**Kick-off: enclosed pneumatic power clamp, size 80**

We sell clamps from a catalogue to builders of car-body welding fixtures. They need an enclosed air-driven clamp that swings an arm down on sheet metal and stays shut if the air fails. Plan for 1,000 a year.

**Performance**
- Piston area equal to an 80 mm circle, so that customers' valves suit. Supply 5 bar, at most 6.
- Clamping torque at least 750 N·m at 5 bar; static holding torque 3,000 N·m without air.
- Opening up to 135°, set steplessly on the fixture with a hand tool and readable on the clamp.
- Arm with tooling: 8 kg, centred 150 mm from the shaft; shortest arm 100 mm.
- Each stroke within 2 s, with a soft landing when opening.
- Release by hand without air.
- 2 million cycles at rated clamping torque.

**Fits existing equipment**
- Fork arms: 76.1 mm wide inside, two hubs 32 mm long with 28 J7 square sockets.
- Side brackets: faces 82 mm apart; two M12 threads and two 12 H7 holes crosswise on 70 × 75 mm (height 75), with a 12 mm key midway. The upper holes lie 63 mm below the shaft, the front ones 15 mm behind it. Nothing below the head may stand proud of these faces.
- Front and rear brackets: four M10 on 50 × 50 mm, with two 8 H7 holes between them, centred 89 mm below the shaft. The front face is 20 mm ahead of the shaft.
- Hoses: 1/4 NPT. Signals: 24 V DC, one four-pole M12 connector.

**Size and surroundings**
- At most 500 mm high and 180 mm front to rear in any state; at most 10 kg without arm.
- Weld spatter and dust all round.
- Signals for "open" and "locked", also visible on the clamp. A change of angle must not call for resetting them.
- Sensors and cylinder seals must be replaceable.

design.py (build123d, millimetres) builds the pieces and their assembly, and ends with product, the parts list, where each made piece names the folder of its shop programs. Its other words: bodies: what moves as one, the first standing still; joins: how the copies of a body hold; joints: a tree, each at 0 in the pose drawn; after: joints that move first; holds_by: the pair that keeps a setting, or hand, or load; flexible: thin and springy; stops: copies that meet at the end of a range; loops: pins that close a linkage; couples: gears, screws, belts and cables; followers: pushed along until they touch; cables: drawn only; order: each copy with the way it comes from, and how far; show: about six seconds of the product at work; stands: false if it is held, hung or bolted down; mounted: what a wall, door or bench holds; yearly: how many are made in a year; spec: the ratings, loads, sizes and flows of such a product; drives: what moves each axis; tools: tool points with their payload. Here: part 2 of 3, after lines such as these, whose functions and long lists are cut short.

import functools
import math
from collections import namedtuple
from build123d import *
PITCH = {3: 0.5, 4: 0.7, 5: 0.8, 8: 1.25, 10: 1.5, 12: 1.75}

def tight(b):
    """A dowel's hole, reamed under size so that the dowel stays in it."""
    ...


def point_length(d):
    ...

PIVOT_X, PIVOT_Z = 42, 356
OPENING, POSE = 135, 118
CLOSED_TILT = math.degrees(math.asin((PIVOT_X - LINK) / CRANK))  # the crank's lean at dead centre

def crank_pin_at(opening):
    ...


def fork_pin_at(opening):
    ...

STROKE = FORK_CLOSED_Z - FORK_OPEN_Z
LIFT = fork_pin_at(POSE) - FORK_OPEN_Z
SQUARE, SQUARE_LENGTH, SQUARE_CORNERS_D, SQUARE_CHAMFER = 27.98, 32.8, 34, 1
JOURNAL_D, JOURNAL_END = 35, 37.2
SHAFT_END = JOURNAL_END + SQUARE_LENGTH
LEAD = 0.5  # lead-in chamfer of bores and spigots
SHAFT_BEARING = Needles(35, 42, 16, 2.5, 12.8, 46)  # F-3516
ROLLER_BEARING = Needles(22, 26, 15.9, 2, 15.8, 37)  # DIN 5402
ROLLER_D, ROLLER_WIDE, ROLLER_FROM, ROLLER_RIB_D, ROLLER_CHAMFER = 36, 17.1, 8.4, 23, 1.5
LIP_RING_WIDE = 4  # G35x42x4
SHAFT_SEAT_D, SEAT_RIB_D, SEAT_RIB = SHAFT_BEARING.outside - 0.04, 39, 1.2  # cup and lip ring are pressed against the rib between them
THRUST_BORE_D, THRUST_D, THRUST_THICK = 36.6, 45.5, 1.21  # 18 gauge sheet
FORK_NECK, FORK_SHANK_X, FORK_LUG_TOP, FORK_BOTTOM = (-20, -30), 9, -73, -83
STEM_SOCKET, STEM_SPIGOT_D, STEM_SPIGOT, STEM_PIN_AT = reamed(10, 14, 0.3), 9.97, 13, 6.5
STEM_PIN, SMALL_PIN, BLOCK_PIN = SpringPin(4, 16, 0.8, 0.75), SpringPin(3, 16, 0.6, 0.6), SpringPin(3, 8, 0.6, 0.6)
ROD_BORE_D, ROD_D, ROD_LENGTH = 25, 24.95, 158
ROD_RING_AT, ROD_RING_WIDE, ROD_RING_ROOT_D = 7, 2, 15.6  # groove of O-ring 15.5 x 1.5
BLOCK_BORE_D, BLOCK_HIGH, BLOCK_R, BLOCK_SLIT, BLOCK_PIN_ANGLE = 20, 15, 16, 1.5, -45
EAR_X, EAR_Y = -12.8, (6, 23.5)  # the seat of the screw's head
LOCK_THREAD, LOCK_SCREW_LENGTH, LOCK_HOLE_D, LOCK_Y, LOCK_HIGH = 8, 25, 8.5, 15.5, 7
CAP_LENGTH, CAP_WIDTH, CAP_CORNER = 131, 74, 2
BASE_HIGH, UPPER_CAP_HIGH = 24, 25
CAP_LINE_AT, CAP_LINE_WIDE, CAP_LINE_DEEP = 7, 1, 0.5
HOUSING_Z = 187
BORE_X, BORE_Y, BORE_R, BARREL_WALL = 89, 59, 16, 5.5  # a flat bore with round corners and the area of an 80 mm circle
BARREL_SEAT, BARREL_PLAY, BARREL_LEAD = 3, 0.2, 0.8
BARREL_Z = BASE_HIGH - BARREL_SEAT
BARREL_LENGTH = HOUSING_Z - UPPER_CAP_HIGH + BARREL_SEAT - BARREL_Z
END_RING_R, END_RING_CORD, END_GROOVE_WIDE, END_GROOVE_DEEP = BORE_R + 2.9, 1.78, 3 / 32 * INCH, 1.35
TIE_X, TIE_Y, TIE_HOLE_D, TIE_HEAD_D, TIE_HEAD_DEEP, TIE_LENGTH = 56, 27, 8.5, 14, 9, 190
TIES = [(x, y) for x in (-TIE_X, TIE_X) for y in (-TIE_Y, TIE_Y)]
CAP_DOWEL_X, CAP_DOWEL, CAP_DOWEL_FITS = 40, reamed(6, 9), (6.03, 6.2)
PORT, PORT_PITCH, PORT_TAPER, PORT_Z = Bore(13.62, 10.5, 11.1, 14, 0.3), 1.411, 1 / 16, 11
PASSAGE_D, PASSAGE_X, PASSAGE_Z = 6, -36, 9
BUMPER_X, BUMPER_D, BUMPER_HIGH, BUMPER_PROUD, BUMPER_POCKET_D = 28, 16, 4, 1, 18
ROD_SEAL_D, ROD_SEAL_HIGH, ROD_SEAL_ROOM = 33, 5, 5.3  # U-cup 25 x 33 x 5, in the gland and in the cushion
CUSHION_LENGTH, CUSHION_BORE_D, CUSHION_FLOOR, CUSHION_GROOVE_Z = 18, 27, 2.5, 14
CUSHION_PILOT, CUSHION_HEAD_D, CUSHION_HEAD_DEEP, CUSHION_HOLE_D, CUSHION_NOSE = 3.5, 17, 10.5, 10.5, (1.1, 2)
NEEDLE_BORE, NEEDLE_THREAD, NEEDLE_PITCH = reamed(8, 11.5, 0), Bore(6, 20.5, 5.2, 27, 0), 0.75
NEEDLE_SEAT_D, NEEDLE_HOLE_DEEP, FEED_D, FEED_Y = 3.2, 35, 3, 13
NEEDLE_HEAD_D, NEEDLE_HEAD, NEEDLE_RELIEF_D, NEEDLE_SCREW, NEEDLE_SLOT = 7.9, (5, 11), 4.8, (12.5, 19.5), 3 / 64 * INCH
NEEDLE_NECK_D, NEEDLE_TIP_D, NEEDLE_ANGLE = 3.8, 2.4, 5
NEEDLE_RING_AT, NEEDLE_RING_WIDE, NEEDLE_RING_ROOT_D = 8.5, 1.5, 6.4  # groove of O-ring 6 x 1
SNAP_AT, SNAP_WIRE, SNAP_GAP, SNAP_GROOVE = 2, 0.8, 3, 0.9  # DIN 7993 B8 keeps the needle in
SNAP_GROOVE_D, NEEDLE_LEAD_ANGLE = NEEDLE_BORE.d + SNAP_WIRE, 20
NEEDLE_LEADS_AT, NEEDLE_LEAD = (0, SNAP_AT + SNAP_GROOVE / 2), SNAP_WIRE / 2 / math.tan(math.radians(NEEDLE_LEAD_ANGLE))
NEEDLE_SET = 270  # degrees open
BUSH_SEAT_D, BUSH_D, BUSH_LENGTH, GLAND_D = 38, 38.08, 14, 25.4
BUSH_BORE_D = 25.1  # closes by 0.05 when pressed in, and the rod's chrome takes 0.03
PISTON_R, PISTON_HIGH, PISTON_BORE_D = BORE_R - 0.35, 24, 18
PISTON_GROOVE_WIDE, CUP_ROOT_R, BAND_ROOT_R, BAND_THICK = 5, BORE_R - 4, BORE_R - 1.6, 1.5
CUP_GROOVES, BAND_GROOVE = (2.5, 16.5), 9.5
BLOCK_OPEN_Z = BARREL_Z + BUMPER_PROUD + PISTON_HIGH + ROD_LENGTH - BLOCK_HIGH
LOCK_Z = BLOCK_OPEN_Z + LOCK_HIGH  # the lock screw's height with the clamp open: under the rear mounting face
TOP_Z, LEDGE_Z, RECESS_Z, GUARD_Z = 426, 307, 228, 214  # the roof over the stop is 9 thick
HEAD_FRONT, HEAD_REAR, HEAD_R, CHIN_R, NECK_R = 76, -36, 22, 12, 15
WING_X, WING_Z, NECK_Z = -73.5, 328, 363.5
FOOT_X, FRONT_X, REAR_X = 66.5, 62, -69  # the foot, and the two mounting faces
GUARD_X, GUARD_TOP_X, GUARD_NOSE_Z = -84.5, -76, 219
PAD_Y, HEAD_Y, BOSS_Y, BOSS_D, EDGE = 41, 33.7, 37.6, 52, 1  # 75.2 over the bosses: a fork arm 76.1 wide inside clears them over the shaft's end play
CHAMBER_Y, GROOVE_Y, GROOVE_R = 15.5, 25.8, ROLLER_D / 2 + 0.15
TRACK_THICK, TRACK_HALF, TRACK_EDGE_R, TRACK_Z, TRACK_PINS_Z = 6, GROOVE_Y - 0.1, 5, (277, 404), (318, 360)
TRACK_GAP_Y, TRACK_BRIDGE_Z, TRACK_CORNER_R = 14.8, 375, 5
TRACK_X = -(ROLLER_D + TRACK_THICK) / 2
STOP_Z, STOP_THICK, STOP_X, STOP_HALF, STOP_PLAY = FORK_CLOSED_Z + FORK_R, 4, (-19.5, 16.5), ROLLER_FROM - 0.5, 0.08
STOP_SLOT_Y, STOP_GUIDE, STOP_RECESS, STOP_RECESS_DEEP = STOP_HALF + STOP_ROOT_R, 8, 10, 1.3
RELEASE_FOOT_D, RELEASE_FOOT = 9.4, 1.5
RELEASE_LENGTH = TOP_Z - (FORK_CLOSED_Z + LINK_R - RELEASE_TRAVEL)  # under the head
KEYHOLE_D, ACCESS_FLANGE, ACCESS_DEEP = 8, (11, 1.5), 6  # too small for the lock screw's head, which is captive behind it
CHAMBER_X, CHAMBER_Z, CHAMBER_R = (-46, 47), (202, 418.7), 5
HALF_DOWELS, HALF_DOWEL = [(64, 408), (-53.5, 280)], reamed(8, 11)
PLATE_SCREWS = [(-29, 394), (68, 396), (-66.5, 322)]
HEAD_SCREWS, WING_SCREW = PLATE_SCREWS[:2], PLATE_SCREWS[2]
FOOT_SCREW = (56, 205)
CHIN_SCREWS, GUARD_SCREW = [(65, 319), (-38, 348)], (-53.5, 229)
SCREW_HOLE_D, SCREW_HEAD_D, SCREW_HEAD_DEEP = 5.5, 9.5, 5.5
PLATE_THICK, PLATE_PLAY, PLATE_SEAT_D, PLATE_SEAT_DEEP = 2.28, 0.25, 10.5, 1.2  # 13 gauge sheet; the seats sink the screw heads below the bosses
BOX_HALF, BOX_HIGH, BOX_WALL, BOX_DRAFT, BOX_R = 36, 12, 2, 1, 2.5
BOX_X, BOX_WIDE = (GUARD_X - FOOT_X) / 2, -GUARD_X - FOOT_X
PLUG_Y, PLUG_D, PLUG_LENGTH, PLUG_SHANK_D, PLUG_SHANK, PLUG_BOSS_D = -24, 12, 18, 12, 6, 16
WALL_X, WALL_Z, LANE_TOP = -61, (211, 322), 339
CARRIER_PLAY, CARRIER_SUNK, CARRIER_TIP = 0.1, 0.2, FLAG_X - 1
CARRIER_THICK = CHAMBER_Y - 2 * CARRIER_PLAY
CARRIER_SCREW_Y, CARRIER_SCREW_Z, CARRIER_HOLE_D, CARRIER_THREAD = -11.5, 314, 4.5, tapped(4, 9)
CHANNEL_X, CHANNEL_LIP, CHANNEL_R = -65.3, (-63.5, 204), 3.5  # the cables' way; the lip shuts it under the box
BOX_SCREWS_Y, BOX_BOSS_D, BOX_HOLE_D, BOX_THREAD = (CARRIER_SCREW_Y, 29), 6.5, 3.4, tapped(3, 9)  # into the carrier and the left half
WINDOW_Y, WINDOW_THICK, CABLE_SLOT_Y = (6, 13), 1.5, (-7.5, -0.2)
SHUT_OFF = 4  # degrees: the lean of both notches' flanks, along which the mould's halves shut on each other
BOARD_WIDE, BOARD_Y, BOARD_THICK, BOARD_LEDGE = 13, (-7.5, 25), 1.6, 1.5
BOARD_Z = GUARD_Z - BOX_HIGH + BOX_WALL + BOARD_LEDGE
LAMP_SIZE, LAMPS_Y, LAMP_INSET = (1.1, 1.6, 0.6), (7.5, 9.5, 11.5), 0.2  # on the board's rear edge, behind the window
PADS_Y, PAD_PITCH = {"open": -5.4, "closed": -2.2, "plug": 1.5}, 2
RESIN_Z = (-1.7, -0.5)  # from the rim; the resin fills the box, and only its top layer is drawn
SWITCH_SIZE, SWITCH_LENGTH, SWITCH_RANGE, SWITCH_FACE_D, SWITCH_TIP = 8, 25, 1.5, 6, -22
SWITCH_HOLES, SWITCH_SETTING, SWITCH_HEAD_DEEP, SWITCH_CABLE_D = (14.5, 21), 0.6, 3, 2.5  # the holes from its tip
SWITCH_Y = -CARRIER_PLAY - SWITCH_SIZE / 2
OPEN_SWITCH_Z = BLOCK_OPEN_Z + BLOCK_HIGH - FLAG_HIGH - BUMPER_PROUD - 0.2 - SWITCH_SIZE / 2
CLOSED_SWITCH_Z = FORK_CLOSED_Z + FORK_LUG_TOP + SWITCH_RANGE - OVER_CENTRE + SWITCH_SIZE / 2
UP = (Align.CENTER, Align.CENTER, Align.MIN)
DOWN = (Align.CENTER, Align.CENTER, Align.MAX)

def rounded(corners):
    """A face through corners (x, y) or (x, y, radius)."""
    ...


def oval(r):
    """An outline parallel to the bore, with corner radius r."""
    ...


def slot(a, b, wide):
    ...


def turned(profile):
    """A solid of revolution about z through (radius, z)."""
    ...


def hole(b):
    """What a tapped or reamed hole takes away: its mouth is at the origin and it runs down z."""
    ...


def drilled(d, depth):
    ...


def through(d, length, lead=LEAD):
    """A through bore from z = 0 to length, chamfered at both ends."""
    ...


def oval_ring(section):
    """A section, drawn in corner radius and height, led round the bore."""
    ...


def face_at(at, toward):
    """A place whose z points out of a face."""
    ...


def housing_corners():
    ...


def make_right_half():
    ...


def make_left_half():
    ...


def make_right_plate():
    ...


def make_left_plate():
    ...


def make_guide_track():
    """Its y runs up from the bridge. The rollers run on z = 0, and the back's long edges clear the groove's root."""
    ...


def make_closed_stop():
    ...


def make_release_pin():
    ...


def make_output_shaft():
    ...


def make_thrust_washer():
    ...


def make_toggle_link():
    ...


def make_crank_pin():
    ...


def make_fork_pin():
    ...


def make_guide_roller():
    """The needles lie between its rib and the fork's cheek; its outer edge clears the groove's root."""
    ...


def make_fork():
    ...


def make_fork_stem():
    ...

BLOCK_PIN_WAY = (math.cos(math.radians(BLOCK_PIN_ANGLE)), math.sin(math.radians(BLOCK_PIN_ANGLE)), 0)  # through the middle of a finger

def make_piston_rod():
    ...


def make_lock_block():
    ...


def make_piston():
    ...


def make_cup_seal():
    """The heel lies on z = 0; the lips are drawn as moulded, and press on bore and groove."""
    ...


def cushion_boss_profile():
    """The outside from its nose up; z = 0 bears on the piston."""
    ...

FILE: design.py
def make_cushion_boss():
    with BuildPart() as boss:
        with BuildSketch(Plane.XZ):
            Polygon((0, -CUSHION_LENGTH), *cushion_boss_profile(), (0, CUSHION_PILOT), align=None)
        revolve(axis=Axis.Z)
        with Locations(face_at((0, 0, -CUSHION_LENGTH), (0, 0, -1))):
            CounterBoreHole(CUSHION_HOLE_D / 2, CUSHION_HEAD_D / 2, CUSHION_HEAD_DEEP)
    return boss.part


def make_barrel():
    with BuildPart() as barrel:
        with BuildSketch():
            add(oval(BORE_R + BARREL_WALL))
            add(oval(BORE_R), mode=Mode.SUBTRACT)
        extrude(amount=BARREL_LENGTH)
        ends = barrel.faces().filter_by(Plane.XY)
        chamfer([e for f in ends for e in f.inner_wires()[0].edges()], BARREL_LEAD)
    return barrel.part


def cap_outline(inset=0):
    with BuildSketch() as sketch:
        RectangleRounded(CAP_LENGTH - 2 * inset, CAP_WIDTH - 2 * inset, CAP_CORNER - inset)
    return sketch.face()


def end_cap(high, passage_end):
    """What both caps share: the outer face is z = 0, the barrel's seat is on top, the port at the rear."""
    with BuildPart() as cap:
        with BuildSketch():
            add(cap_outline())
            with Locations(*TIES):
                Circle(TIE_HOLE_D / 2, mode=Mode.SUBTRACT)
        extrude(amount=high)
        with BuildSketch(Plane.XY.offset(CAP_LINE_AT)):
            add(cap_outline(-1))
            add(cap_outline(CAP_LINE_DEEP), mode=Mode.SUBTRACT)
        extrude(amount=CAP_LINE_WIDE / 2, both=True, mode=Mode.SUBTRACT)
        with BuildSketch(Plane.XY.offset(high)):
            add(oval(BORE_R + BARREL_WALL + BARREL_PLAY))
        extrude(amount=-BARREL_SEAT, mode=Mode.SUBTRACT)
        with BuildSketch(Plane.XY.offset(high - BARREL_SEAT)):
            add(oval(END_RING_R + END_GROOVE_WIDE / 2))
            add(oval(END_RING_R - END_GROOVE_WIDE / 2), mode=Mode.SUBTRACT)
        extrude(amount=-END_GROOVE_DEEP, mode=Mode.SUBTRACT)
        with Locations(face_at((-CAP_LENGTH / 2, 0, PORT_Z), (-1, 0, 0))):
            # The taper thread is drawn parallel, at the major diameter of its inner end
            fall = PORT_TAPER * PORT.depth
            add(hole(PORT._replace(d=PORT.d - fall, lead=PORT.lead + fall / 2)), mode=Mode.SUBTRACT)
        with Locations(face_at((-CAP_LENGTH / 2, 0, PASSAGE_Z), (-1, 0, 0))):
            add(drilled(PASSAGE_D, CAP_LENGTH / 2 + passage_end), mode=Mode.SUBTRACT)
    return cap.part


BASE_PASSAGE_END, UPPER_PASSAGE_END = 2 - CUSHION_BORE_D / 2, PASSAGE_X + PASSAGE_D
NEEDLE_MOUTH = face_at((PASSAGE_X, CAP_WIDTH / 2, PASSAGE_Z), (0, 1, 0))


def make_base():
    floor = BASE_HIGH - BARREL_SEAT
    with BuildPart() as base:
        add(end_cap(BASE_HIGH, BASE_PASSAGE_END))
        with Locations(*TIES):
            Cylinder(TIE_HEAD_D / 2, TIE_HEAD_DEEP, align=UP, mode=Mode.SUBTRACT)
        with Locations(*[(x, 0, floor) for x in (-BUMPER_X, BUMPER_X)]):
            Hole(BUMPER_POCKET_D / 2, BUMPER_HIGH - BUMPER_PROUD)
        # End cushion: bore and seal groove
        with Locations((0, 0, CUSHION_FLOOR)):
            Cylinder(CUSHION_BORE_D / 2, floor - CUSHION_FLOOR, align=UP, mode=Mode.SUBTRACT)
        with Locations((0, 0, CUSHION_GROOVE_Z)):
            Cylinder(ROD_SEAL_D / 2, ROD_SEAL_ROOM, align=UP, mode=Mode.SUBTRACT)
        # The trapped air leaves down the feed hole, past the needle's seat and into the passage
        with Locations((PASSAGE_X, FEED_Y, floor)):
            add(drilled(FEED_D, floor - PASSAGE_Z), mode=Mode.SUBTRACT)
        with Locations(NEEDLE_MOUTH):
            Cylinder(NEEDLE_BORE.d / 2, NEEDLE_BORE.depth, align=DOWN, mode=Mode.SUBTRACT)
            for size in ((NEEDLE_BORE.pilot, NEEDLE_BORE.pilot_depth), (NEEDLE_THREAD.d, NEEDLE_THREAD.depth), (NEEDLE_THREAD.pilot, NEEDLE_THREAD.pilot_depth), (NEEDLE_SEAT_D, NEEDLE_HOLE_DEEP)):
                add(drilled(*size), mode=Mode.SUBTRACT)
            with Locations((0, 0, -SNAP_AT)):
                Cylinder(SNAP_GROOVE_D / 2, SNAP_GROOVE, mode=Mode.SUBTRACT)
            with Locations(*[(0, 0, -depth) for depth in NEEDLE_LEADS_AT]):
                Cone(NEEDLE_BORE.d / 2, SNAP_GROOVE_D / 2, NEEDLE_LEAD, align=DOWN, mode=Mode.SUBTRACT)
    return base.part


def needle_profile():
    """From the tip to the head; z = 0 is the base's face, with the needle shut on its seat."""
    slope, c = math.tan(math.radians(NEEDLE_ANGLE)), 0.2
    seat = NEEDLE_THREAD.pilot_depth + point_length(NEEDLE_THREAD.pilot - NEEDLE_SEAT_D)
    cone = [(d / 2, (d - NEEDLE_SEAT_D) / 2 / slope - seat) for d in (NEEDLE_TIP_D, NEEDLE_NECK_D)]
    (top, under), (start, end), r, relief, head = NEEDLE_HEAD, NEEDLE_SCREW, NEEDLE_THREAD.d / 2, NEEDLE_RELIEF_D / 2, NEEDLE_HEAD_D / 2
    return [*cone, (NEEDLE_NECK_D / 2, -end), (relief, -end), (r, r - relief - end), (r, -start), (relief, -start), (relief, -under),
            (head - c, -under), (head, c - under), (head, -top - c), (head - c, -top)]


def make_cushion_needle():
    outside = needle_profile()
    with BuildPart() as needle:
        with BuildSketch(Plane.XZ):
            Polygon((0, outside[0][1]), *outside, (0, outside[-1][1]), align=None)
            with Locations((NEEDLE_RING_ROOT_D / 2, -NEEDLE_RING_AT)):
                Rectangle(NEEDLE_RING_WIDE, NEEDLE_RING_WIDE, align=(Align.MIN, Align.CENTER), mode=Mode.SUBTRACT)
        revolve(axis=Axis.Z)
        with Locations((0, 0, -NEEDLE_HEAD[0])):
            Box(NEEDLE_HEAD_D, NEEDLE_SLOT, NEEDLE_SLOT, align=DOWN, mode=Mode.SUBTRACT)
    return needle.part


def make_upper_cap():
    floor = UPPER_CAP_HIGH - BARREL_SEAT
    with BuildPart() as cap:
        add(end_cap(UPPER_CAP_HIGH, UPPER_PASSAGE_END))
        # Gland: bush seat with a lead-in, seal seat, clearance bore
        Cone(BUSH_SEAT_D / 2 + LEAD, BUSH_SEAT_D / 2, LEAD, align=UP, mode=Mode.SUBTRACT)
        for d, deep in ((BUSH_SEAT_D, BUSH_LENGTH), (ROD_SEAL_D, BUSH_LENGTH + ROD_SEAL_ROOM), (GLAND_D, floor)):
            Cylinder(d / 2, deep, align=UP, mode=Mode.SUBTRACT)
        with Locations((PASSAGE_X, 0, floor)):
            add(drilled(PASSAGE_D - 1, floor - PASSAGE_Z), mode=Mode.SUBTRACT)
        with Locations(*[face_at((CAP_DOWEL_X, y, 0), (0, 0, -1)) for y in (-TIE_Y, TIE_Y)]):
            add(hole(tight(CAP_DOWEL)), mode=Mode.SUBTRACT)
    return cap.part


def make_rod_bush():
    with BuildPart() as bush:
        Cylinder(BUSH_D / 2, BUSH_LENGTH, align=UP)
        chamfer(bush.edges().filter_by(GeomType.CIRCLE), LEAD)
        add(through(BUSH_BORE_D, BUSH_LENGTH, 0.3), mode=Mode.SUBTRACT)
    return bush.part


# ---------------------------------------------------------------- sensor
def rear_outline(inward):
    """The housing's rear from the carrier's top down to the guard, moved forward."""
    top = LANE_TOP - CARRIER_PLAY
    wing = WING_X + (top - WING_Z) * (HEAD_REAR - WING_X) / (NECK_Z - WING_Z)
    return [(x + inward, z) for x, z in ((wing, top), (WING_X, WING_Z), *housing_corners()[-7:])]


def carrier_outline():
    (under, over), low, p = WALL_Z, HOUSING_Z + CARRIER_PLAY, CARRIER_PLAY
    return rounded([*rear_outline(CARRIER_SUNK), (CARRIER_SUNK - FOOT_X, low), (CARRIER_TIP, low), (CARRIER_TIP, under - p), (WALL_X, under - p, CHAMBER_R),
                    (WALL_X, over + p, CHAMBER_R), (CARRIER_TIP, over + p), (CARRIER_TIP, LANE_TOP - p)])


def channel_outline():
    """The bed of the switches and their cables: it leaves a wall at the rear, which is open only behind the box."""
    (lip, sill), out, r = CHANNEL_LIP, 8, CHANNEL_R
    front, low, behind, wing = CARRIER_TIP + out, HOUSING_Z - out, -FOOT_X - out, rear_outline(SWITCH_SIZE / 2)[0]
    return rounded([(front, low), (front, LANE_TOP + out), (wing[0] + out, wing[1] + out), (CHANNEL_X, wing[1] + CHANNEL_X - wing[0], r), (CHANNEL_X, GUARD_Z),
                    (behind, GUARD_Z), (behind, sill), (lip, sill), (lip, low)])


def switch_slots():
    return [[(SWITCH_TIP - x, z + way * SWITCH_SETTING) for way in (-1, 1)] for z in (OPEN_SWITCH_Z, CLOSED_SWITCH_Z) for x in SWITCH_HOLES]


HEAD_STEP_X = SWITCH_TIP - SWITCH_HOLES[1] - SWITCH_SIZE / 2


def make_sensor_carrier():
    """Lies in x and y as in the housing's side view; z = 0 is the face toward the left half."""
    with BuildPart() as carrier:
        with BuildSketch():
            add(carrier_outline())
        extrude(amount=CARRIER_THICK)
        with BuildSketch():
            add(channel_outline())
        extrude(amount=SWITCH_SIZE, mode=Mode.SUBTRACT)
        # Slots of the switches' screws, and room for their heads
        with BuildSketch():
            add([slot(a, b, BOX_HOLE_D) for a, b in switch_slots()])
        extrude(amount=CARRIER_THICK, mode=Mode.SUBTRACT)
        with Locations((HEAD_STEP_X, HOUSING_Z, CARRIER_THICK)):
            Box(-HEAD_STEP_X, LANE_TOP - HOUSING_Z, SWITCH_HEAD_DEEP, align=(Align.MIN, Align.MIN, Align.MAX), mode=Mode.SUBTRACT)
        # Its own screw, and the box's
        z = -CARRIER_SCREW_Y - CARRIER_PLAY
        with Locations(face_at((WALL_X, CARRIER_SCREW_Z, z), (1, 0, 0))):
            Hole(CARRIER_HOLE_D / 2, WALL_X - WING_X)
        with Locations(face_at((BOX_X, GUARD_Z, z), (0, -1, 0))):
            add(hole(BOX_THREAD), mode=Mode.SUBTRACT)
    return carrier.part


def board_corners():
    x, (near, far), c = BOARD_WIDE / 2, BOARD_Y, 1
    return [(c - x, near), (x - c, near), (x, near + c), (x, far - c), (x - c, far), (c - x, far), (-x, far - c), (-x, near + c)]


def make_sensor_board():
    with BuildPart() as board:
        with BuildSketch():
            Polygon(*board_corners(), align=None)
        extrude(amount=BOARD_THICK)
    return board.part


def box_body():
    """The connector box's outside; its rim is z = 0."""
    with BuildPart() as body:
        with BuildSketch():
            RectangleRounded(BOX_WIDE, 2 * BOX_HALF, BOX_R)
        extrude(amount=-BOX_HIGH, taper=BOX_DRAFT)
    return body.part


def box_well():
    """What the resin fills."""
    deep, slope = BOX_HIGH - BOX_WALL, math.tan(math.radians(BOX_DRAFT))
    with BuildPart() as well:
        with BuildSketch():
            RectangleRounded(BOX_WIDE - 2 * BOX_WALL, 2 * (BOX_HALF - BOX_WALL), 1)
        extrude(amount=-deep, taper=BOX_DRAFT)
        fillet(well.edges().group_by(Axis.Z)[0], BOX_WALL / 4)
        # Bosses of the screws and of the plug, and two ledges under the board's ends
        for y, outside, high in (*((y, BOX_BOSS_D, deep) for y in BOX_SCREWS_Y), (PLUG_Y, PLUG_BOSS_D, PLUG_SHANK - BOX_WALL)):
            with Locations((0, y, -deep)):
                Cone(outside / 2, outside / 2 - high * slope, high, align=UP, mode=Mode.SUBTRACT)
        with BuildSketch(Plane.XY.offset(-deep)):
            with Locations(*[(0, y) for y in BOARD_Y]):
                Rectangle(BOX_WIDE, BOX_WALL)
        extrude(amount=BOARD_LEDGE, taper=BOX_DRAFT, mode=Mode.SUBTRACT)
    return well.part


def box_room():
    """All that is hollow in the connector box; the notches run on past its walls."""
    deep, slope, lean = BOX_HIGH - BOX_WALL, math.tan(math.radians(BOX_DRAFT)), math.tan(math.radians(SHUT_OFF))
    with BuildPart() as room:
        add(box_well())
        # Notches for the cables and for the window, and the screws' holes
        for (y0, y1), out, down in ((CABLE_SLOT_Y, 1, deep - BOARD_LEDGE - LEAD), (WINDOW_Y, -1, deep)):
            with BuildSketch(Plane.YZ):
                Polygon((y0, 0), (y0 + down * lean, -down), (y1 - down * lean, -down), (y1, 0), align=None)
            extrude(amount=out * BOX_WIDE)
        for y in BOX_SCREWS_Y:
            with Locations((0, y, -BOX_HIGH)):
                Cone(BOX_HOLE_D / 2, BOX_HOLE_D / 2 + 0.6 * BOX_HIGH * slope, BOX_HIGH, align=UP)
    return room.part


def make_connector_box():
    with BuildPart() as box:
        add(box_body())
        add(box_room(), mode=Mode.SUBTRACT)
        with Locations((0, PLUG_Y, -BOX_HIGH)):
            add(plug_shank(), mode=Mode.SUBTRACT)
    return box.part


def window_corners():
    deep = BOX_HIGH - BOX_WALL
    (y0, y1), lean, gap = WINDOW_Y, deep * math.tan(math.radians(SHUT_OFF)), 0.05
    return [(y0 + gap, -gap), (y0 + lean + gap, -deep), (y1 - lean - gap, -deep), (y1 - gap, -gap)]


def make_window():
    with BuildPart() as window:
        with BuildSketch():
            Polygon(*window_corners(), align=None)
        extrude(amount=WINDOW_THICK)
    return window.part


# ---------------------------------------------------------------- bought parts
CAP_HEADS = {3: (5.5, 2.5), 5: (8.5, 4), 8: (13, 6), 10: (16, 8)}  # ISO 4762: head diameter, key
BUTTON_HEADS = {3: (5.7, 1.65, 2), 4: (7.6, 2.2, 2.5), 5: (9.5, 2.75, 3), 8: (14, 4.4, 5)}  # ISO 7380: head diameter, height, key


def make_cap_screw(d, length):
    head, key = CAP_HEADS[d]
    with BuildPart() as screw:
        Cylinder(head / 2, d, align=UP)
        chamfer(screw.edges().sort_by(Axis.Z)[-1], 0.09 * d)
        Cylinder(d / 2, length, align=DOWN)
        chamfer(screw.edges().sort_by(Axis.Z)[0], min(0.12 * d, 0.6))
        with BuildSketch(Plane.XY.offset(d)):
            RegularPolygon(key / 2, 6, major_radius=False)
        extrude(amount=-0.55 * d, mode=Mode.SUBTRACT)
    return screw.part


def make_button_screw(d, length):
    head, high, key = BUTTON_HEADS[d]
    with BuildPart() as screw:
        with BuildSketch(Plane.XZ):
            with BuildLine():
                Polyline((0.2 * head, high), (0, high), (0, -length), (0.38 * d, -length), (d / 2, 0.12 * d - length), (d / 2, 0), (head / 2, 0), (head / 2, 0.15 * high))
                RadiusArc((head / 2, 0.15 * high), (0.2 * head, high), -0.6 * head)
            make_face()
        revolve(axis=Axis.Z)
        with BuildSketch(Plane.XY.offset(high)):
            RegularPolygon(key / 2, 6, major_radius=False)
        extrude(amount=-0.7 * high, mode=Mode.SUBTRACT)
    return screw.part


def make_dowel(d, length):
    with BuildPart() as pin:
        Cylinder(d / 2, length, align=UP)
        chamfer(pin.edges().filter_by(GeomType.CIRCLE), 0.1 * d)
    return pin.part


def make_spring_pin(p):
    with BuildPart() as pin:
        Cylinder(p.d / 2, p.length, align=DOWN)
        chamfer(pin.edges().filter_by(GeomType.CIRCLE), p.taper, p.wall / 2)
        Cylinder(p.d / 2 - p.wall, p.length, align=DOWN, mode=Mode.SUBTRACT)
        Box(0.12 * p.d, p.d, p.length, align=(Align.CENTER, Align.MAX, Align.MAX), mode=Mode.SUBTRACT)
    return pin.part


def make_needle_cup(b):
    wall = (b.outside - b.bore) / 2 - b.needle
    with BuildPart() as cup:
        Cylinder(b.outside / 2, b.wide, align=UP)
        fillet(cup.edges().filter_by(GeomType.CIRCLE), 0.8 * wall)
        with Locations((0, 0, wall)):
            Cylinder(b.outside / 2 - wall, b.wide - 2 * wall, align=UP, mode=Mode.SUBTRACT)
        Cylinder(b.bore / 2 + 0.2 * b.needle, b.wide, align=UP, mode=Mode.SUBTRACT)
    return cup.part


def make_needles(b):
    middle = (b.bore + b.needle) / 2
    with BuildPart() as needles:
        with Locations((0, 0, b.wide / 2)):
            Cylinder(middle + 0.25 * b.needle, min(b.length + 1, b.wide - 0.1))
            Cylinder(middle - 0.2 * b.needle, b.wide, mode=Mode.SUBTRACT)
            with PolarLocations(middle, b.count):
                Cylinder(b.needle / 2 - 0.01, b.length)
    return needles.part


def make_lip_ring():
    a, b, h = JOURNAL_D / 2, SHAFT_BEARING.outside / 2, LIP_RING_WIDE
    return turned([(a + 2.2, 0), (b, 0), (b, h), (a + 2.2, h), (a - 0.1, h - 1), (a - 0.1, h - 1.8), (a + 2.2, h - 2.4)])


def make_rod_seal():
    """A U-cup as moulded: heel on z = 0, lips up, each standing 0.45 over its face."""
    r, w = ROD_BORE_D / 2 - 0.45, (ROD_SEAL_D - ROD_BORE_D) / 2 + 0.9
    section = [(0.5, 0.55), (0.3, 1), (0.12, 1), (0, 0.82), (0.1, 0.4), (0.1, 0.06), (0.15, 0), (0.85, 0), (0.9, 0.06), (0.9, 0.4), (1, 0.82), (0.88, 1), (0.7, 1)]
    return turned([(r + u * w, v * ROD_SEAL_HIGH) for u, v in section])


def make_end_ring():
    with BuildSketch() as cord:
        with Locations((END_RING_R, 0)):
            Circle(END_RING_CORD / 2)
    return oval_ring(cord.face())


def make_o_ring(bore, cord):
    with BuildPart() as ring:
        Torus((bore + cord) / 2, cord / 2)
    return ring.part


def make_snap_ring():
    gap = math.degrees(2 * math.asin(SNAP_GAP / NEEDLE_BORE.d))
    with BuildPart() as ring:
        Torus(NEEDLE_BORE.d / 2, SNAP_WIRE / 2, major_angle=360 - gap)
    return ring.part


def make_bumper():
    with BuildPart() as pad:
        Cylinder(BUMPER_D / 2, BUMPER_HIGH, align=DOWN)
    return pad.part


def make_wear_band():
    with BuildPart() as band:
        with BuildSketch():
            add(oval(BAND_ROOT_R + BAND_THICK))
            add(oval(BAND_ROOT_R), mode=Mode.SUBTRACT)
            Rectangle(2, BORE_Y, align=(Align.CENTER, Align.MIN), mode=Mode.SUBTRACT)
        extrude(amount=PISTON_GROOVE_WIDE - 0.2)
    return band.part


def make_access_plug():
    """z = 0 is under its flange, whose edge is undercut for a fingernail or a blade."""
    (flange, thick), r = ACCESS_FLANGE, KEYHOLE_D / 2 + 0.08
    return turned([(0, thick), (flange / 2, thick), (flange / 2, thick / 2), (flange / 2 - thick / 2, 0), (r, 0), (r, LEAD - ACCESS_DEEP), (r - LEAD, -ACCESS_DEEP),
                   (r - 1, -ACCESS_DEEP), (r - 1, 0), (0, 0)])


def make_proximity_switch():
    """Lies along -x from its tip, and looks up z."""
    with BuildPart() as switch:
        Box(SWITCH_LENGTH, SWITCH_SIZE, SWITCH_SIZE, align=(Align.MAX, Align.CENTER, Align.CENTER))
        chamfer(switch.edges().filter_by(Axis.X), 0.3)
        with Locations((-SWITCH_SIZE / 2, 0, SWITCH_SIZE / 2)):
            Hole(SWITCH_FACE_D / 2, 0.1)
        with Locations(*[Plane.XZ * Pos(-x, 0) for x in SWITCH_HOLES]):
            Hole(BOX_THREAD.d / 2)
    return switch.part


def make_lamp():
    """Stands on the board and looks along -x, out of the window."""
    with BuildPart() as lamp:
        Box(*LAMP_SIZE, align=(Align.MIN, Align.CENTER, Align.MIN))
    return lamp.part


def make_potting():
    with BuildPart() as resin:
        add(box_well())
        split(bisect_by=Plane.XY.offset(RESIN_Z[0]), keep=Keep.TOP)
        split(bisect_by=Plane.XY.offset(RESIN_Z[1]), keep=Keep.BOTTOM)
    return resin.part


def plug_shank():
    """The end that is moulded in: a groove holds it against a pull, and a hexagon against turning."""
    with BuildPart() as shank:
        Cylinder(PLUG_SHANK_D / 2 - 1, PLUG_SHANK, align=UP)
        with BuildSketch(Plane.XY.offset(PLUG_SHANK / 2)):
            RegularPolygon(PLUG_SHANK_D / 2, 6)
        extrude(amount=PLUG_SHANK / 2)
    return shank.part


def make_m12_plug():
    """M12 x 1, A-coded, four pins (IEC 61076-2-101); z = 0 bears on the box."""
    end, r, c = -PLUG_LENGTH, PLUG_D / 2, 0.7
    with BuildPart() as plug:
        add(turned([(0, 0), (r, 0), (r, -4), (r - c, -4 - c), (r - c, -7), (r, -7 - c), (r, end + c), (r - c, end), (4.2, end), (4.2, end + 9), (0, end + 9)]))
        add(plug_shank())
        with Locations((0, 0, end + 9)):
            with PolarLocations(2.5, 4, 45):
                Cylinder(0.5, 6.5, align=DOWN)
            with Locations((3.9, 0)):
                Box(1.2, 1.4, 8, align=DOWN)
    return plug.part


# ---------------------------------------------------------------- assembly
def in_plane(x, z, y=0, angle=0):
    """Places a piece that is drawn in the linkage's plane; its z points to the right side."""
    return Plane.XZ * Location((x, z, -y), angle)


def outward(x, z, y):
    """Places a piece with its z pointing away from the joint face."""
    return face_at((x, y, z), (0, math.copysign(1, y), 0))


SIDES = (-1, 1)
FORK_Z, (PIN_X, PIN_Z) = fork_pin_at(POSE), crank_pin_at(POSE)
LINK_ANGLE = math.degrees(math.atan2(PIN_Z - FORK_Z, PIN_X))
PISTON_Z = BARREL_Z + BUMPER_PROUD + LIFT
ROD_Z = PISTON_Z + PISTON_HIGH
PLATE_SEAT_Y = HEAD_Y + PLATE_THICK - PLATE_SEAT_DEEP
NEEDLE_LIFT = NEEDLE_PITCH * NEEDLE_SET / 360
FLIP = Rot(180, 0, 0)

if __name__ == "__main__":
    roller, cup_seal, end_ring, lip_ring = make_guide_roller(), make_cup_seal(), make_end_ring(), make_lip_ring()
    shaft_cup, shaft_needles = make_needle_cup(SHAFT_BEARING), make_needles(SHAFT_BEARING)
    roller_needles, washer, bumper, switch = make_needles(ROLLER_BEARING), make_thrust_washer(), make_bumper(), make_proximity_switch()
    chin_screw, switch_screw = make_cap_screw(5, 40), make_button_screw(3, 10)
    small_pin, half_dowel, cap_dowel = make_spring_pin(SMALL_PIN), make_dowel(8, 20), make_dowel(6, 16)
    long_button, short_button, box_screw = make_button_screw(5, 45), make_button_screw(5, 12), make_button_screw(3, 20)
    housing_screw, tie_bolt, rod_seal, lamp = make_cap_screw(5, 45), make_cap_screw(8, TIE_LENGTH), make_rod_seal(), make_lamp()
    assembly = Compound(children=[
        Location() * make_left_half(),  # Left half-1
        Location() * make_right_half(),  # Right half-1
        Location() * make_left_plate(),  # Left plate-1
        Location() * make_right_plate(),  # Right plate-1
        Plane((-ROLLER_D / 2, GROOVE_Y - TRACK_HALF, TRACK_BRIDGE_Z), (0, -1, 0), (-1, 0, 0)) * make_guide_track(),  # Guide track-1
        *[outward(TRACK_X, z, HEAD_Y - 0.3) * small_pin for z in TRACK_PINS_Z],  # Track pin
        *[in_plane(x, z, 10) * half_dowel for x, z in HALF_DOWELS],  # Housing dowel
        *[outward(PIVOT_X, PIVOT_Z, s * CHAMBER_Y) * shaft_cup for s in SIDES],  # Shaft bearing cup
        *[outward(PIVOT_X, PIVOT_Z, s * CHAMBER_Y) * shaft_needles for s in SIDES],  # Shaft bearing needles
        *[outward(PIVOT_X, PIVOT_Z, s * (CHAMBER_Y + SHAFT_BEARING.wide + SEAT_RIB)) * lip_ring for s in SIDES],  # Lip ring
        *[outward(PIVOT_X, PIVOT_Z, s * (CHAMBER_Y - THRUST_THICK)) * washer for s in SIDES],  # Thrust washer
        Pos(0, 0, STOP_Z) * make_closed_stop(),  # Closed stop-1
        Pos(0, 0, TOP_Z) * make_release_pin(),  # Release pin-1
        *[outward(x, z, -PLATE_SEAT_Y) * long_button for x, z in HEAD_SCREWS],  # Head screw
        *[outward(x, z, PLATE_SEAT_Y) * short_button for x, z in PLATE_SCREWS],  # Plate screw
        outward(*WING_SCREW, -PLATE_SEAT_Y) * short_button,  # Plate screw-4
        outward(*FOOT_SCREW, SCREW_HEAD_DEEP - PAD_Y) * housing_screw,  # Housing screw-1
        outward(*GUARD_SCREW, PAD_Y - SCREW_HEAD_DEEP) * housing_screw,  # Housing screw-2
        *[outward(x, z, SCREW_HEAD_DEEP - HEAD_Y) * chin_screw for x, z in CHIN_SCREWS],  # Chin screw
        face_at((-FOOT_X, LOCK_Y, LOCK_Z), (-1, 0, 0)) * make_access_plug(),  # Access plug-1
        in_plane(PIVOT_X, PIVOT_Z, angle=90 + CLOSED_TILT + POSE) * make_output_shaft(),  # Output shaft-1
        in_plane(PIN_X, PIN_Z) * make_crank_pin(),  # Crank pin-1
        in_plane(0, FORK_Z, angle=LINK_ANGLE) * make_toggle_link(),  # Toggle link-1
        in_plane(0, FORK_Z) * make_fork(),  # Fork-1
        in_plane(0, FORK_Z) * make_fork_pin(),  # Fork pin-1
        *[outward(0, FORK_Z, s * ROLLER_FROM) * roller for s in SIDES],  # Guide roller
        *[outward(0, FORK_Z, s * ROLLER_FROM) * roller_needles for s in SIDES],  # Roller bearing needles
        Pos(0, 0, FORK_Z + FORK_BOTTOM) * make_fork_stem(),  # Fork stem-1
        in_plane(0, FORK_Z + FORK_BOTTOM + STEM_PIN_AT, -STEM_PIN.length / 2) * make_spring_pin(STEM_PIN),  # Stem pin-1
        Pos(0, 0, ROD_Z) * make_piston_rod(),  # Piston rod-1
        Pos(0, 0, BLOCK_OPEN_Z + LIFT) * make_lock_block(),  # Lock block-1
        face_at((0, 0, BLOCK_OPEN_Z + LIFT + BLOCK_HIGH / 2), BLOCK_PIN_WAY) * Pos(0, 0, BLOCK_R) * make_spring_pin(BLOCK_PIN),  # Block pin-1
        face_at((EAR_X, LOCK_Y, LOCK_Z + LIFT), (-1, 0, 0)) * make_button_screw(LOCK_THREAD, LOCK_SCREW_LENGTH),  # Lock screw-1
        Pos(0, 0, PISTON_Z) * make_piston(),  # Piston-1
        Pos(0, 0, PISTON_Z + CUP_GROOVES[0] + PISTON_GROOVE_WIDE) * FLIP * cup_seal,  # Cup seal-1
        Pos(0, 0, PISTON_Z + CUP_GROOVES[1]) * cup_seal,  # Cup seal-2
        Pos(0, 0, PISTON_Z + BAND_GROOVE + 0.1) * make_wear_band(),  # Wear band-1
        Pos(0, 0, ROD_Z - ROD_RING_AT) * make_o_ring(15.5, 1.5),  # Rod O-ring-1
        Pos(0, 0, PISTON_Z) * make_cushion_boss(),  # Cushion boss-1
        Pos(0, 0, PISTON_Z - CUSHION_LENGTH + CUSHION_HEAD_DEEP) * FLIP * make_cap_screw(10, 25),  # Piston screw-1
        Pos(0, 0, HOUSING_Z) * FLIP * make_upper_cap(),  # Upper cap-1
        Pos(0, 0, HOUSING_Z) * FLIP * make_rod_bush(),  # Rod bush-1
        Pos(0, 0, HOUSING_Z - BUSH_LENGTH) * FLIP * rod_seal,  # Rod seal-1

        *[Pos(CAP_DOWEL_X, s * TIE_Y, HOUSING_Z - 8) * cap_dowel for s in SIDES],  # Cap dowel
        Pos(0, 0, BARREL_Z) * make_barrel(),  # Barrel-1
        *[Pos(0, 0, z) * end_ring for z in (BARREL_Z - END_GROOVE_DEEP / 2, BARREL_Z + BARREL_LENGTH + END_GROOVE_DEEP / 2)],  # Barrel O-ring
        Location() * make_base(),  # Base-1
        Pos(0, 0, CUSHION_GROOVE_Z) * rod_seal,  # Cushion seal-1
        *[Pos(s * BUMPER_X, 0, BARREL_Z + BUMPER_PROUD) * bumper for s in SIDES],  # Bumper
        NEEDLE_MOUTH * Pos(0, 0, NEEDLE_LIFT) * make_cushion_needle(),  # Cushion needle-1
        NEEDLE_MOUTH * Pos(0, 0, NEEDLE_LIFT - NEEDLE_RING_AT) * make_o_ring(6, 1),  # Needle O-ring-1
        NEEDLE_MOUTH * Pos(0, 0, -SNAP_AT) * make_snap_ring(),  # Snap ring-1
        *[Pos(x, y, TIE_HEAD_DEEP) * FLIP * tie_bolt for x, y in TIES],  # Tie bolt
        in_plane(0, 0, -CARRIER_PLAY) * make_sensor_carrier(),  # Sensor carrier-1
        face_at((WING_X + CARRIER_SUNK, CARRIER_SCREW_Y, CARRIER_SCREW_Z), (-1, 0, 0)) * make_button_screw(4, 20),  # Carrier screw-1
        Pos(SWITCH_TIP, SWITCH_Y, OPEN_SWITCH_Z) * switch,  # Proximity switch-1
        Pos(SWITCH_TIP, SWITCH_Y, CLOSED_SWITCH_Z) * FLIP * switch,  # Proximity switch-2
        *[outward(SWITCH_TIP - x, z, SWITCH_HEAD_DEEP - CARRIER_PLAY - CARRIER_THICK) * switch_screw for z in (OPEN_SWITCH_Z, CLOSED_SWITCH_Z) for x in SWITCH_HOLES],  # Switch screw
        Pos(BOX_X, 0, BOARD_Z) * make_sensor_board(),  # Sensor board-1
        *[Pos(BOX_X - BOARD_WIDE / 2 + LAMP_INSET, y, BOARD_Z + BOARD_THICK) * lamp for y in LAMPS_Y],  # Lamp
        Pos(BOX_X, 0, GUARD_Z) * make_potting(),  # Potting-1
        Pos(BOX_X, 0, GUARD_Z) * make_connector_box(),  # Connector box-1
        Plane.YZ * Pos(0, GUARD_Z, GUARD_X + 0.3) * make_window(),  # Window-1
        Pos(BOX_X, PLUG_Y, GUARD_Z - BOX_HIGH) * make_m12_plug(),  # M12 plug-1
        *[Pos(BOX_X, y, GUARD_Z - BOX_HIGH) * FLIP * box_screw for y in BOX_SCREWS_Y],  # Box screw
    ])


def copies(name, *numbers):
    return [f"{name}-{n}" for n in numbers]


def put(names, way=None, travel=40, **more):
    return {"put": [names] if isinstance(names, str) else names, **({"from": way, "travel": travel} if way else {}), **more}


def half_steps(name, n, inside, outside):
    return [put(name), put(copies("Shaft bearing cup", n) + copies("Shaft bearing needles", n), inside), put(f"Lip ring-{n}", outside)]


def roller_steps(n, inside):
    """The needles are pushed into the roller off a mandrel, and stay there in their grease."""
    return [{"group": f"roller {n}", "steps": [put(f"Guide roller-{n}"), put(f"Roller bearing needles-{n}", inside, 20)]}, put(f"@roller {n}", RIGHT)]


def plug_wire(k):
    """From the plug round the screw's boss to its pad."""
    across = k - 1.5
    lane = BOX_X + across + math.copysign(BOX_BOSS_D / 2 + 0.5, across)
    return [["housing", [BOX_X + across, PLUG_Y, PLUG_TOP], ABOVE], ["housing", [BOX_X + 2 * across, PLUG_Y + 4, WIRE_Z], LEFT], ["housing", [lane, BOX_SCREWS_Y[0], WIRE_Z], LEFT],
            ["housing", [BOX_X + across * PAD_PITCH, PADS_Y["plug"] - 4, WIRE_Z], LEFT], ["housing", [BOX_X + across * PAD_PITCH, PADS_Y["plug"], BOARD_Z + BOARD_THICK], BELOW]]


def switch_cable(name, z, *between):
    """From a switch along the carrier's channel to its pads."""
    end = [BOX_X + 2 * PAD_PITCH, PADS_Y[name], CABLE_Z]
    return {"d": SWITCH_CABLE_D, "finish": "black rubber",
            "through": [["housing", at, way] for at, way in (([SWITCH_TIP - SWITCH_LENGTH, SWITCH_Y, z], BEHIND), *((at, BELOW) for at in between), (end, BEHIND))]}


RIGHT, LEFT, ABOVE, BELOW, AHEAD, BEHIND = [0, -1, 0], [0, 1, 0], [0, 0, 1], [0, 0, -1], [1, 0, 0], [-1, 0, 0]
OPEN, CLOSED = -LIFT, STROKE - LIFT
SETTING = [-STROKE, FORK_Z + FORK_BOTTOM - ROD_Z - ROD_LENGTH]  # the rod drawn out for no opening, and pushed home for the widest
LOOSEN = 180
NEEDLE_OPEN = (NEEDLE_HEAD[0] - SNAP_AT - 0.35) / NEEDLE_PITCH * 360  # until its head's edge meets the snap ring
PISTON_AREA = BORE_X * BORE_Y - (4 - math.pi) * BORE_R**2
PLUG_TOP = GUARD_Z - BOX_HIGH + PLUG_SHANK
WIRE_Z, CABLE_Z, CABLE_X = GUARD_Z - 3, BOARD_Z + BOARD_THICK + SWITCH_CABLE_D / 2, (CHANNEL_X + WALL_X) / 2

SHAFT_BEARING_NAME = "full complement drawn cup needle bearing F-3516, 35 x 42 x 16"
ROD_SEAL = {"bought": "pneumatic rod seal 25 x 33 x 5, NBR u-cup", "material": "rubber NBR", "finish": "black rubber", "grams": 2}
SPRING_PIN = {"material": "spring steel", "finish": "oiled spring steel"}

product = {
    "name": "Pneumatic toggle-lock power clamp, size 80",
    "yearly": 1000,
    "pieces": {
        "Left half": {"folder": "left_half", "material": "aluminium 7075-T6", "finish": "#8c8e88 anodised aluminium"},
        "Right half": {"folder": "right_half", "material": "aluminium 7075-T6", "finish": "#8c8e88 anodised aluminium"},
        "Left plate": {"folder": "left_plate", "material": "mild steel S235", "finish": "#625d54 blackened steel"},
        "Right plate": {"folder": "right_plate", "material": "mild steel S235", "finish": "#625d54 blackened steel"},
        "Guide track": {"folder": "guide_track", "material": "tool steel O1", "finish": "ground steel"},
        "Closed stop": {"folder": "closed_stop", "material": "tool steel O1", "finish": "ground steel"},
        "Release pin": {"folder": "release_pin", "material": "alloy steel 42CrMo4", "finish": "blackened steel"},
        "Output shaft": {"folder": "output_shaft", "material": "alloy steel 42CrMo4", "finish": "blackened steel"},
        "Crank pin": {"folder": "crank_pin", "material": "bearing steel 100Cr6", "finish": "ground steel"},
        "Fork pin": {"folder": "fork_pin", "material": "bearing steel 100Cr6", "finish": "ground steel"},
        "Thrust washer": {"folder": "thrust_washer", "material": "phosphor bronze", "finish": "bronze"},
        "Toggle link": {"folder": "toggle_link", "material": "alloy steel 42CrMo4", "finish": "phosphated steel"},
        "Guide roller": {"folder": "guide_roller", "material": "bearing steel 100Cr6", "finish": "ground steel"},
        "Fork": {"folder": "fork", "material": "alloy steel 42CrMo4", "finish": "blackened steel"},
        "Fork stem": {"folder": "fork_stem", "material": "alloy steel 42CrMo4", "finish": "ground steel"},
        "Piston rod": {"folder": "piston_rod", "material": "steel C45", "finish": "chrome"},
        "Lock block": {"folder": "lock_block", "material": "alloy steel 42CrMo4", "finish": "blackened steel"},
        "Piston": {"folder": "piston", "material": "aluminium 6061-T6", "finish": "aluminium"},
        "Cup seal": {"folder": "cup_seal", "material": "rubber NBR", "finish": "black rubber"},
        "Cushion boss": {"folder": "cushion_boss", "material": "aluminium 6061-T6", "finish": "aluminium"},
        "Cushion needle": {"folder": "cushion_needle", "material": "brass C360", "finish": "brass"},
        "Barrel": {"folder": "barrel", "material": "aluminium 6063-T6", "finish": "anodised aluminium"},
        "Upper cap": {"folder": "upper_cap", "material": "aluminium 6061-T6", "finish": "anodised aluminium"},
        "Base": {"folder": "base", "material": "aluminium 6061-T6", "finish": "anodised aluminium"},
        "Rod bush": {"folder": "rod_bush", "material": "phosphor bronze", "finish": "bronze"},
        "Sensor carrier": {"folder": "sensor_carrier", "material": "aluminium 6061-T6", "finish": "#8c8e88 anodised aluminium"},
        "Sensor board": {"folder": "sensor_board", "material": "FR4", "finish": "green plastic"},
        "Connector box": {"folder": "connector_box", "material": "PA6-GF30", "finish": "black plastic"},
        "Window": {"folder": "window", "material": "acrylic", "finish": "clear"},
        "Shaft bearing cup": {"bought": SHAFT_BEARING_NAME, "material": "case-hardened sheet steel", "finish": "bright steel", "grams": 19},
        "Shaft bearing needles": {"bought": SHAFT_BEARING_NAME, "material": "bearing steel 100Cr6", "finish": "bright steel", "grams": 23},
        "Roller bearing needles": {"bought": "set of 37 needle rollers DIN 5402 2 x 15.8, grade G2", "material": "bearing steel 100Cr6", "finish": "bright steel", "grams": 14.4},
        "Lip ring": {"bought": "lip sealing ring G35x42x4", "material": "rubber NBR", "finish": "black rubber", "grams": 4},
        "Rod seal": ROD_SEAL,
        "Cushion seal": ROD_SEAL,
        "Wear band": {"bought": "PTFE guide strip 4.8 x 1.5, cut to length", "material": "PTFE", "finish": "brown plastic", "grams": 4, "flexible": True},
        "Barrel O-ring": {"bought": "O-ring 88.62 x 1.78, AS568-043, NBR 70", "material": "rubber NBR", "finish": "black rubber", "grams": 1},
        "Rod O-ring": {"bought": "ORING 15.5x1.5", "material": "rubber NBR"},
        "Needle O-ring": {"bought": "ORING 6x1", "material": "rubber NBR"},
        "Snap ring": {"bought": "round wire snap ring DIN 7993 B8, in a bore 8, wire 0.8", "material": "spring steel", "finish": "steel, oiled", "grams": 0.09, "flexible": True},
        "Bumper": {"bought": "self-adhesive buffer pad 16 x 4, polyurethane 90 Shore A", "material": "TPU", "finish": "amber plastic", "grams": 1},
        "Access plug": {"bought": "push-in plug 8 with flange 11, TPE", "material": "TPE", "finish": "black plastic", "grams": 0.3},
        "Proximity switch": {"bought": "inductive proximity switch 8 x 8 x 25 with cable, range 1.5 flush, 10 to 30 V DC, PNP make 200 mA, short-circuit proof, IP67",
                             "material": "zinc", "finish": "nickel", "grams": 9,
                             "threads": [{"male": False, "d": 3, "pitch": PITCH[3], "from": [-x, -SWITCH_SIZE / 2, 0], "to": [-x, SWITCH_SIZE / 2, 0]} for x in SWITCH_HOLES]},
        "M12 plug": {"bought": "M12 A-coded male insert for moulding in, 4 pins, 250 V 4 A, IP67, with leads", "material": "brass", "finish": "nickel", "grams": 9},
        "Lamp": {"bought": "right-angle chip LED 1.6 x 0.6, one each in green, yellow and blue", "material": "resin", "finish": "clear", "grams": 0.002},
        "Potting": {"bought": "clear polyurethane potting resin", "material": "resin", "finish": "clear", "grams": 6},
        "Track pin": {"bought": "slotted spring pin ISO 8752 3 x 16, heavy duty, 6.32 kN", **SPRING_PIN, "grams": 0.527, "flexible": True},
        "Block pin": {"bought": "slotted spring pin ISO 8752 3 x 8, heavy duty, 6.32 kN", **SPRING_PIN, "grams": 0.26, "flexible": True},
        "Stem pin": {"bought": "slotted spring pin ISO 8752 4 x 16, heavy duty, 11.24 kN", **SPRING_PIN, "grams": 0.932},
        "Housing dowel": {"bought": "ISO2338 8x20"},
        "Cap dowel": {"bought": "ISO2338 6x16"},
        # The lock screw has a nylon patch and a bonded MoS2 film (friction 0.08), and the others go in with medium thread locker: the piston screw at 25 N m, the tie bolts at 12
        "Head screw": {"bought": "ISO7380 M5x45", "finish": "blackened steel"},
        "Plate screw": {"bought": "ISO7380 M5x12", "finish": "blackened steel"},
        "Housing screw": {"bought": "ISO4762 M5x45", "finish": "blackened steel"},
        "Chin screw": {"bought": "ISO4762 M5x40", "finish": "blackened steel"},
        "Lock screw": {"bought": "ISO7380 M8x25", "finish": "blackened steel"},
        "Piston screw": {"bought": "ISO4762 M10x25"},
        "Tie bolt": {"bought": "ISO4762 M8x190", "finish": "zinc steel"},
        "Box screw": {"bought": "ISO7380 M3x20", "finish": "blackened steel"},
        "Carrier screw": {"bought": "ISO7380 M4x20", "finish": "blackened steel"},
        "Switch screw": {"bought": "ISO7380 M3x10", "finish": "blackened steel"},
    },
    # Needles, link eye, fork cheeks, track and thrust washers are packed for life with lithium EP grease, NLGI 2; the stem is only oiled
    "bodies": {
        "housing": ["Left half-1"],
        "piston": ["Piston-1", "Cup seal-1", "Cup seal-2", "Wear band-1", "Cushion boss-1", "Piston screw-1", "Piston rod-1", "Rod O-ring-1", "Lock block-1", "Block pin-1"],
        "lock screw": ["Lock screw-1"],
        "needle": ["Cushion needle-1", "Needle O-ring-1"],
        "fork": ["Fork-1", "Fork stem-1", "Stem pin-1"],
        "right roller": ["Guide roller-1"],
        "left roller": ["Guide roller-2"],
        "link": ["Toggle link-1", "Fork pin-1", *copies("Roller bearing needles", 1, 2)],
        "shaft": ["Output shaft-1", "Crank pin-1", *copies("Shaft bearing needles", 1, 2)],
        "release pin": ["Release pin-1"],
    },
    "joins": [
        *[[f"{part}-{n}", half, "press"] for n, half in ((1, "Right half-1"), (2, "Left half-1")) for part in ("Shaft bearing cup", "Lip ring")],
        *[[pin, other, "press"] for pin in copies("Track pin", 1, 2) for other in ("Left half-1", "Guide track-1")],
        *[[f"{dowel}-{n}", holder, "press"] for dowel, holder in (("Housing dowel", "Left half-1"), ("Cap dowel", "Upper cap-1")) for n in (1, 2)],
        ["Stem pin-1", "Fork-1", "press"], ["Stem pin-1", "Fork stem-1", "press"], ["Block pin-1", "Lock block-1", "press"], ["Block pin-1", "Piston rod-1", "press"],
        ["Crank pin-1", "Output shaft-1", "press"], ["Fork pin-1", "Toggle link-1", "press"],
        ["Rod bush-1", "Upper cap-1", "press"], ["Access plug-1", "Left half-1", "press"], *[[pad, "Base-1", "glue"] for pad in copies("Bumper", 1, 2)],
        ["M12 plug-1", "Connector box-1", "overmould"], *[[part, "Connector box-1", "glue"] for part in ("Window-1", "Sensor board-1", "Potting-1")],
        *[[lamp, "Sensor board-1", "glue"] for lamp in ("Lamp-1", "Lamp-2", "Lamp-3")],  # soldered, and cast in with the resin
    ],
    "joints": [
        {"name": "stroke", "type": "slide", "on": "housing", "moves": "fork", "at": [0, 0, FORK_Z], "axis": ABOVE, "range": [OPEN, CLOSED]},
        {"name": "setting", "type": "slide", "on": "fork", "moves": "piston", "at": [0, 0, LOCK_Z + LIFT], "axis": ABOVE, "range": SETTING,
         "after": {"stroke": CLOSED, "lock": -LOOSEN}, "holds_by": ["Piston rod-1", "Fork stem-1"]},
        {"name": "lock", "type": "screw", "on": "piston", "moves": "lock screw", "at": [EAR_X, LOCK_Y, LOCK_Z + LIFT], "axis": AHEAD, "pitch": PITCH[LOCK_THREAD], "range": [-LOOSEN, 0], "after": {"stroke": OPEN}},
        {"name": "cushion", "type": "screw", "on": "housing", "moves": "needle", "at": [PASSAGE_X, CAP_WIDTH / 2 - NEEDLE_SCREW[1], PASSAGE_Z], "axis": RIGHT, "pitch": NEEDLE_PITCH,
         "range": [NEEDLE_SET - NEEDLE_OPEN, NEEDLE_SET], "holds_by": ["Needle O-ring-1", "Base-1"]},
        {"name": "link", "type": "hinge", "on": "fork", "moves": "link", "at": [0, 0, FORK_Z], "axis": RIGHT},
        {"name": "swing", "type": "hinge", "on": "housing", "moves": "shaft", "at": [PIVOT_X, 0, PIVOT_Z], "axis": RIGHT},
        {"name": "right roller", "type": "hinge", "on": "link", "moves": "right roller", "at": [0, -ROLLER_FROM - ROLLER_WIDE / 2, FORK_Z], "axis": RIGHT},
        {"name": "left roller", "type": "hinge", "on": "link", "moves": "left roller", "at": [0, ROLLER_FROM + ROLLER_WIDE / 2, FORK_Z], "axis": RIGHT},
        {"name": "release", "type": "slide", "on": "housing", "moves": "release pin", "at": [0, 0, TOP_Z], "axis": ABOVE, "range": [0, STOP_Z + STOP_RECESS_DEEP - (TOP_Z - RELEASE_LENGTH + RELEASE_FOOT)]},
    ],
    "loops": [{"between": ["link", "shaft"], "at": [PIN_X, 0, PIN_Z], "axis": RIGHT}],
    "stops": [{"joint": "stroke", "at": OPEN, "between": ["Piston-1", "Bumper-1"]}, {"joint": "stroke", "at": CLOSED, "between": ["Fork-1", "Closed stop-1"]},
              {"joint": "setting", "at": SETTING[0], "between": ["Piston-1", "Bumper-1"]}, {"joint": "setting", "at": SETTING[1], "between": ["Fork-1", "Lock block-1"]}],
    # While the piston pulls the clamp open, the rollers run lightly on the front of their grooves instead
    "couples": [{"follows": f"{side} roller", "drive": "stroke", "between": [f"Guide roller-{n}", "Guide track-1"], "friction": True} for n, side in ((1, "right"), (2, "left"))],
    "followers": [{"joint": "release", "between": ["Release pin-1", "Toggle link-1"], "toward": -1}],
    # 5 and 6 bar on the piston, and a tenth less on the rod's side; with friction and 410 N of seal drag, 5 bar give 850 N m from 4 degrees of link angle
    # before dead centre, and 1250 N open the clamp again
    "drives": [{"joint": "stroke", "by": ["Barrel-1", "Piston-1"], "rated": round(0.5 * PISTON_AREA), "peak": round(0.6 * PISTON_AREA), "speed": round(STROKE)}],
    "tools": [{"on": "Output shaft-1", "at": [PIVOT_X, -SHAFT_END + SQUARE_LENGTH / 2, PIVOT_Z], "payload_kg": 8}],
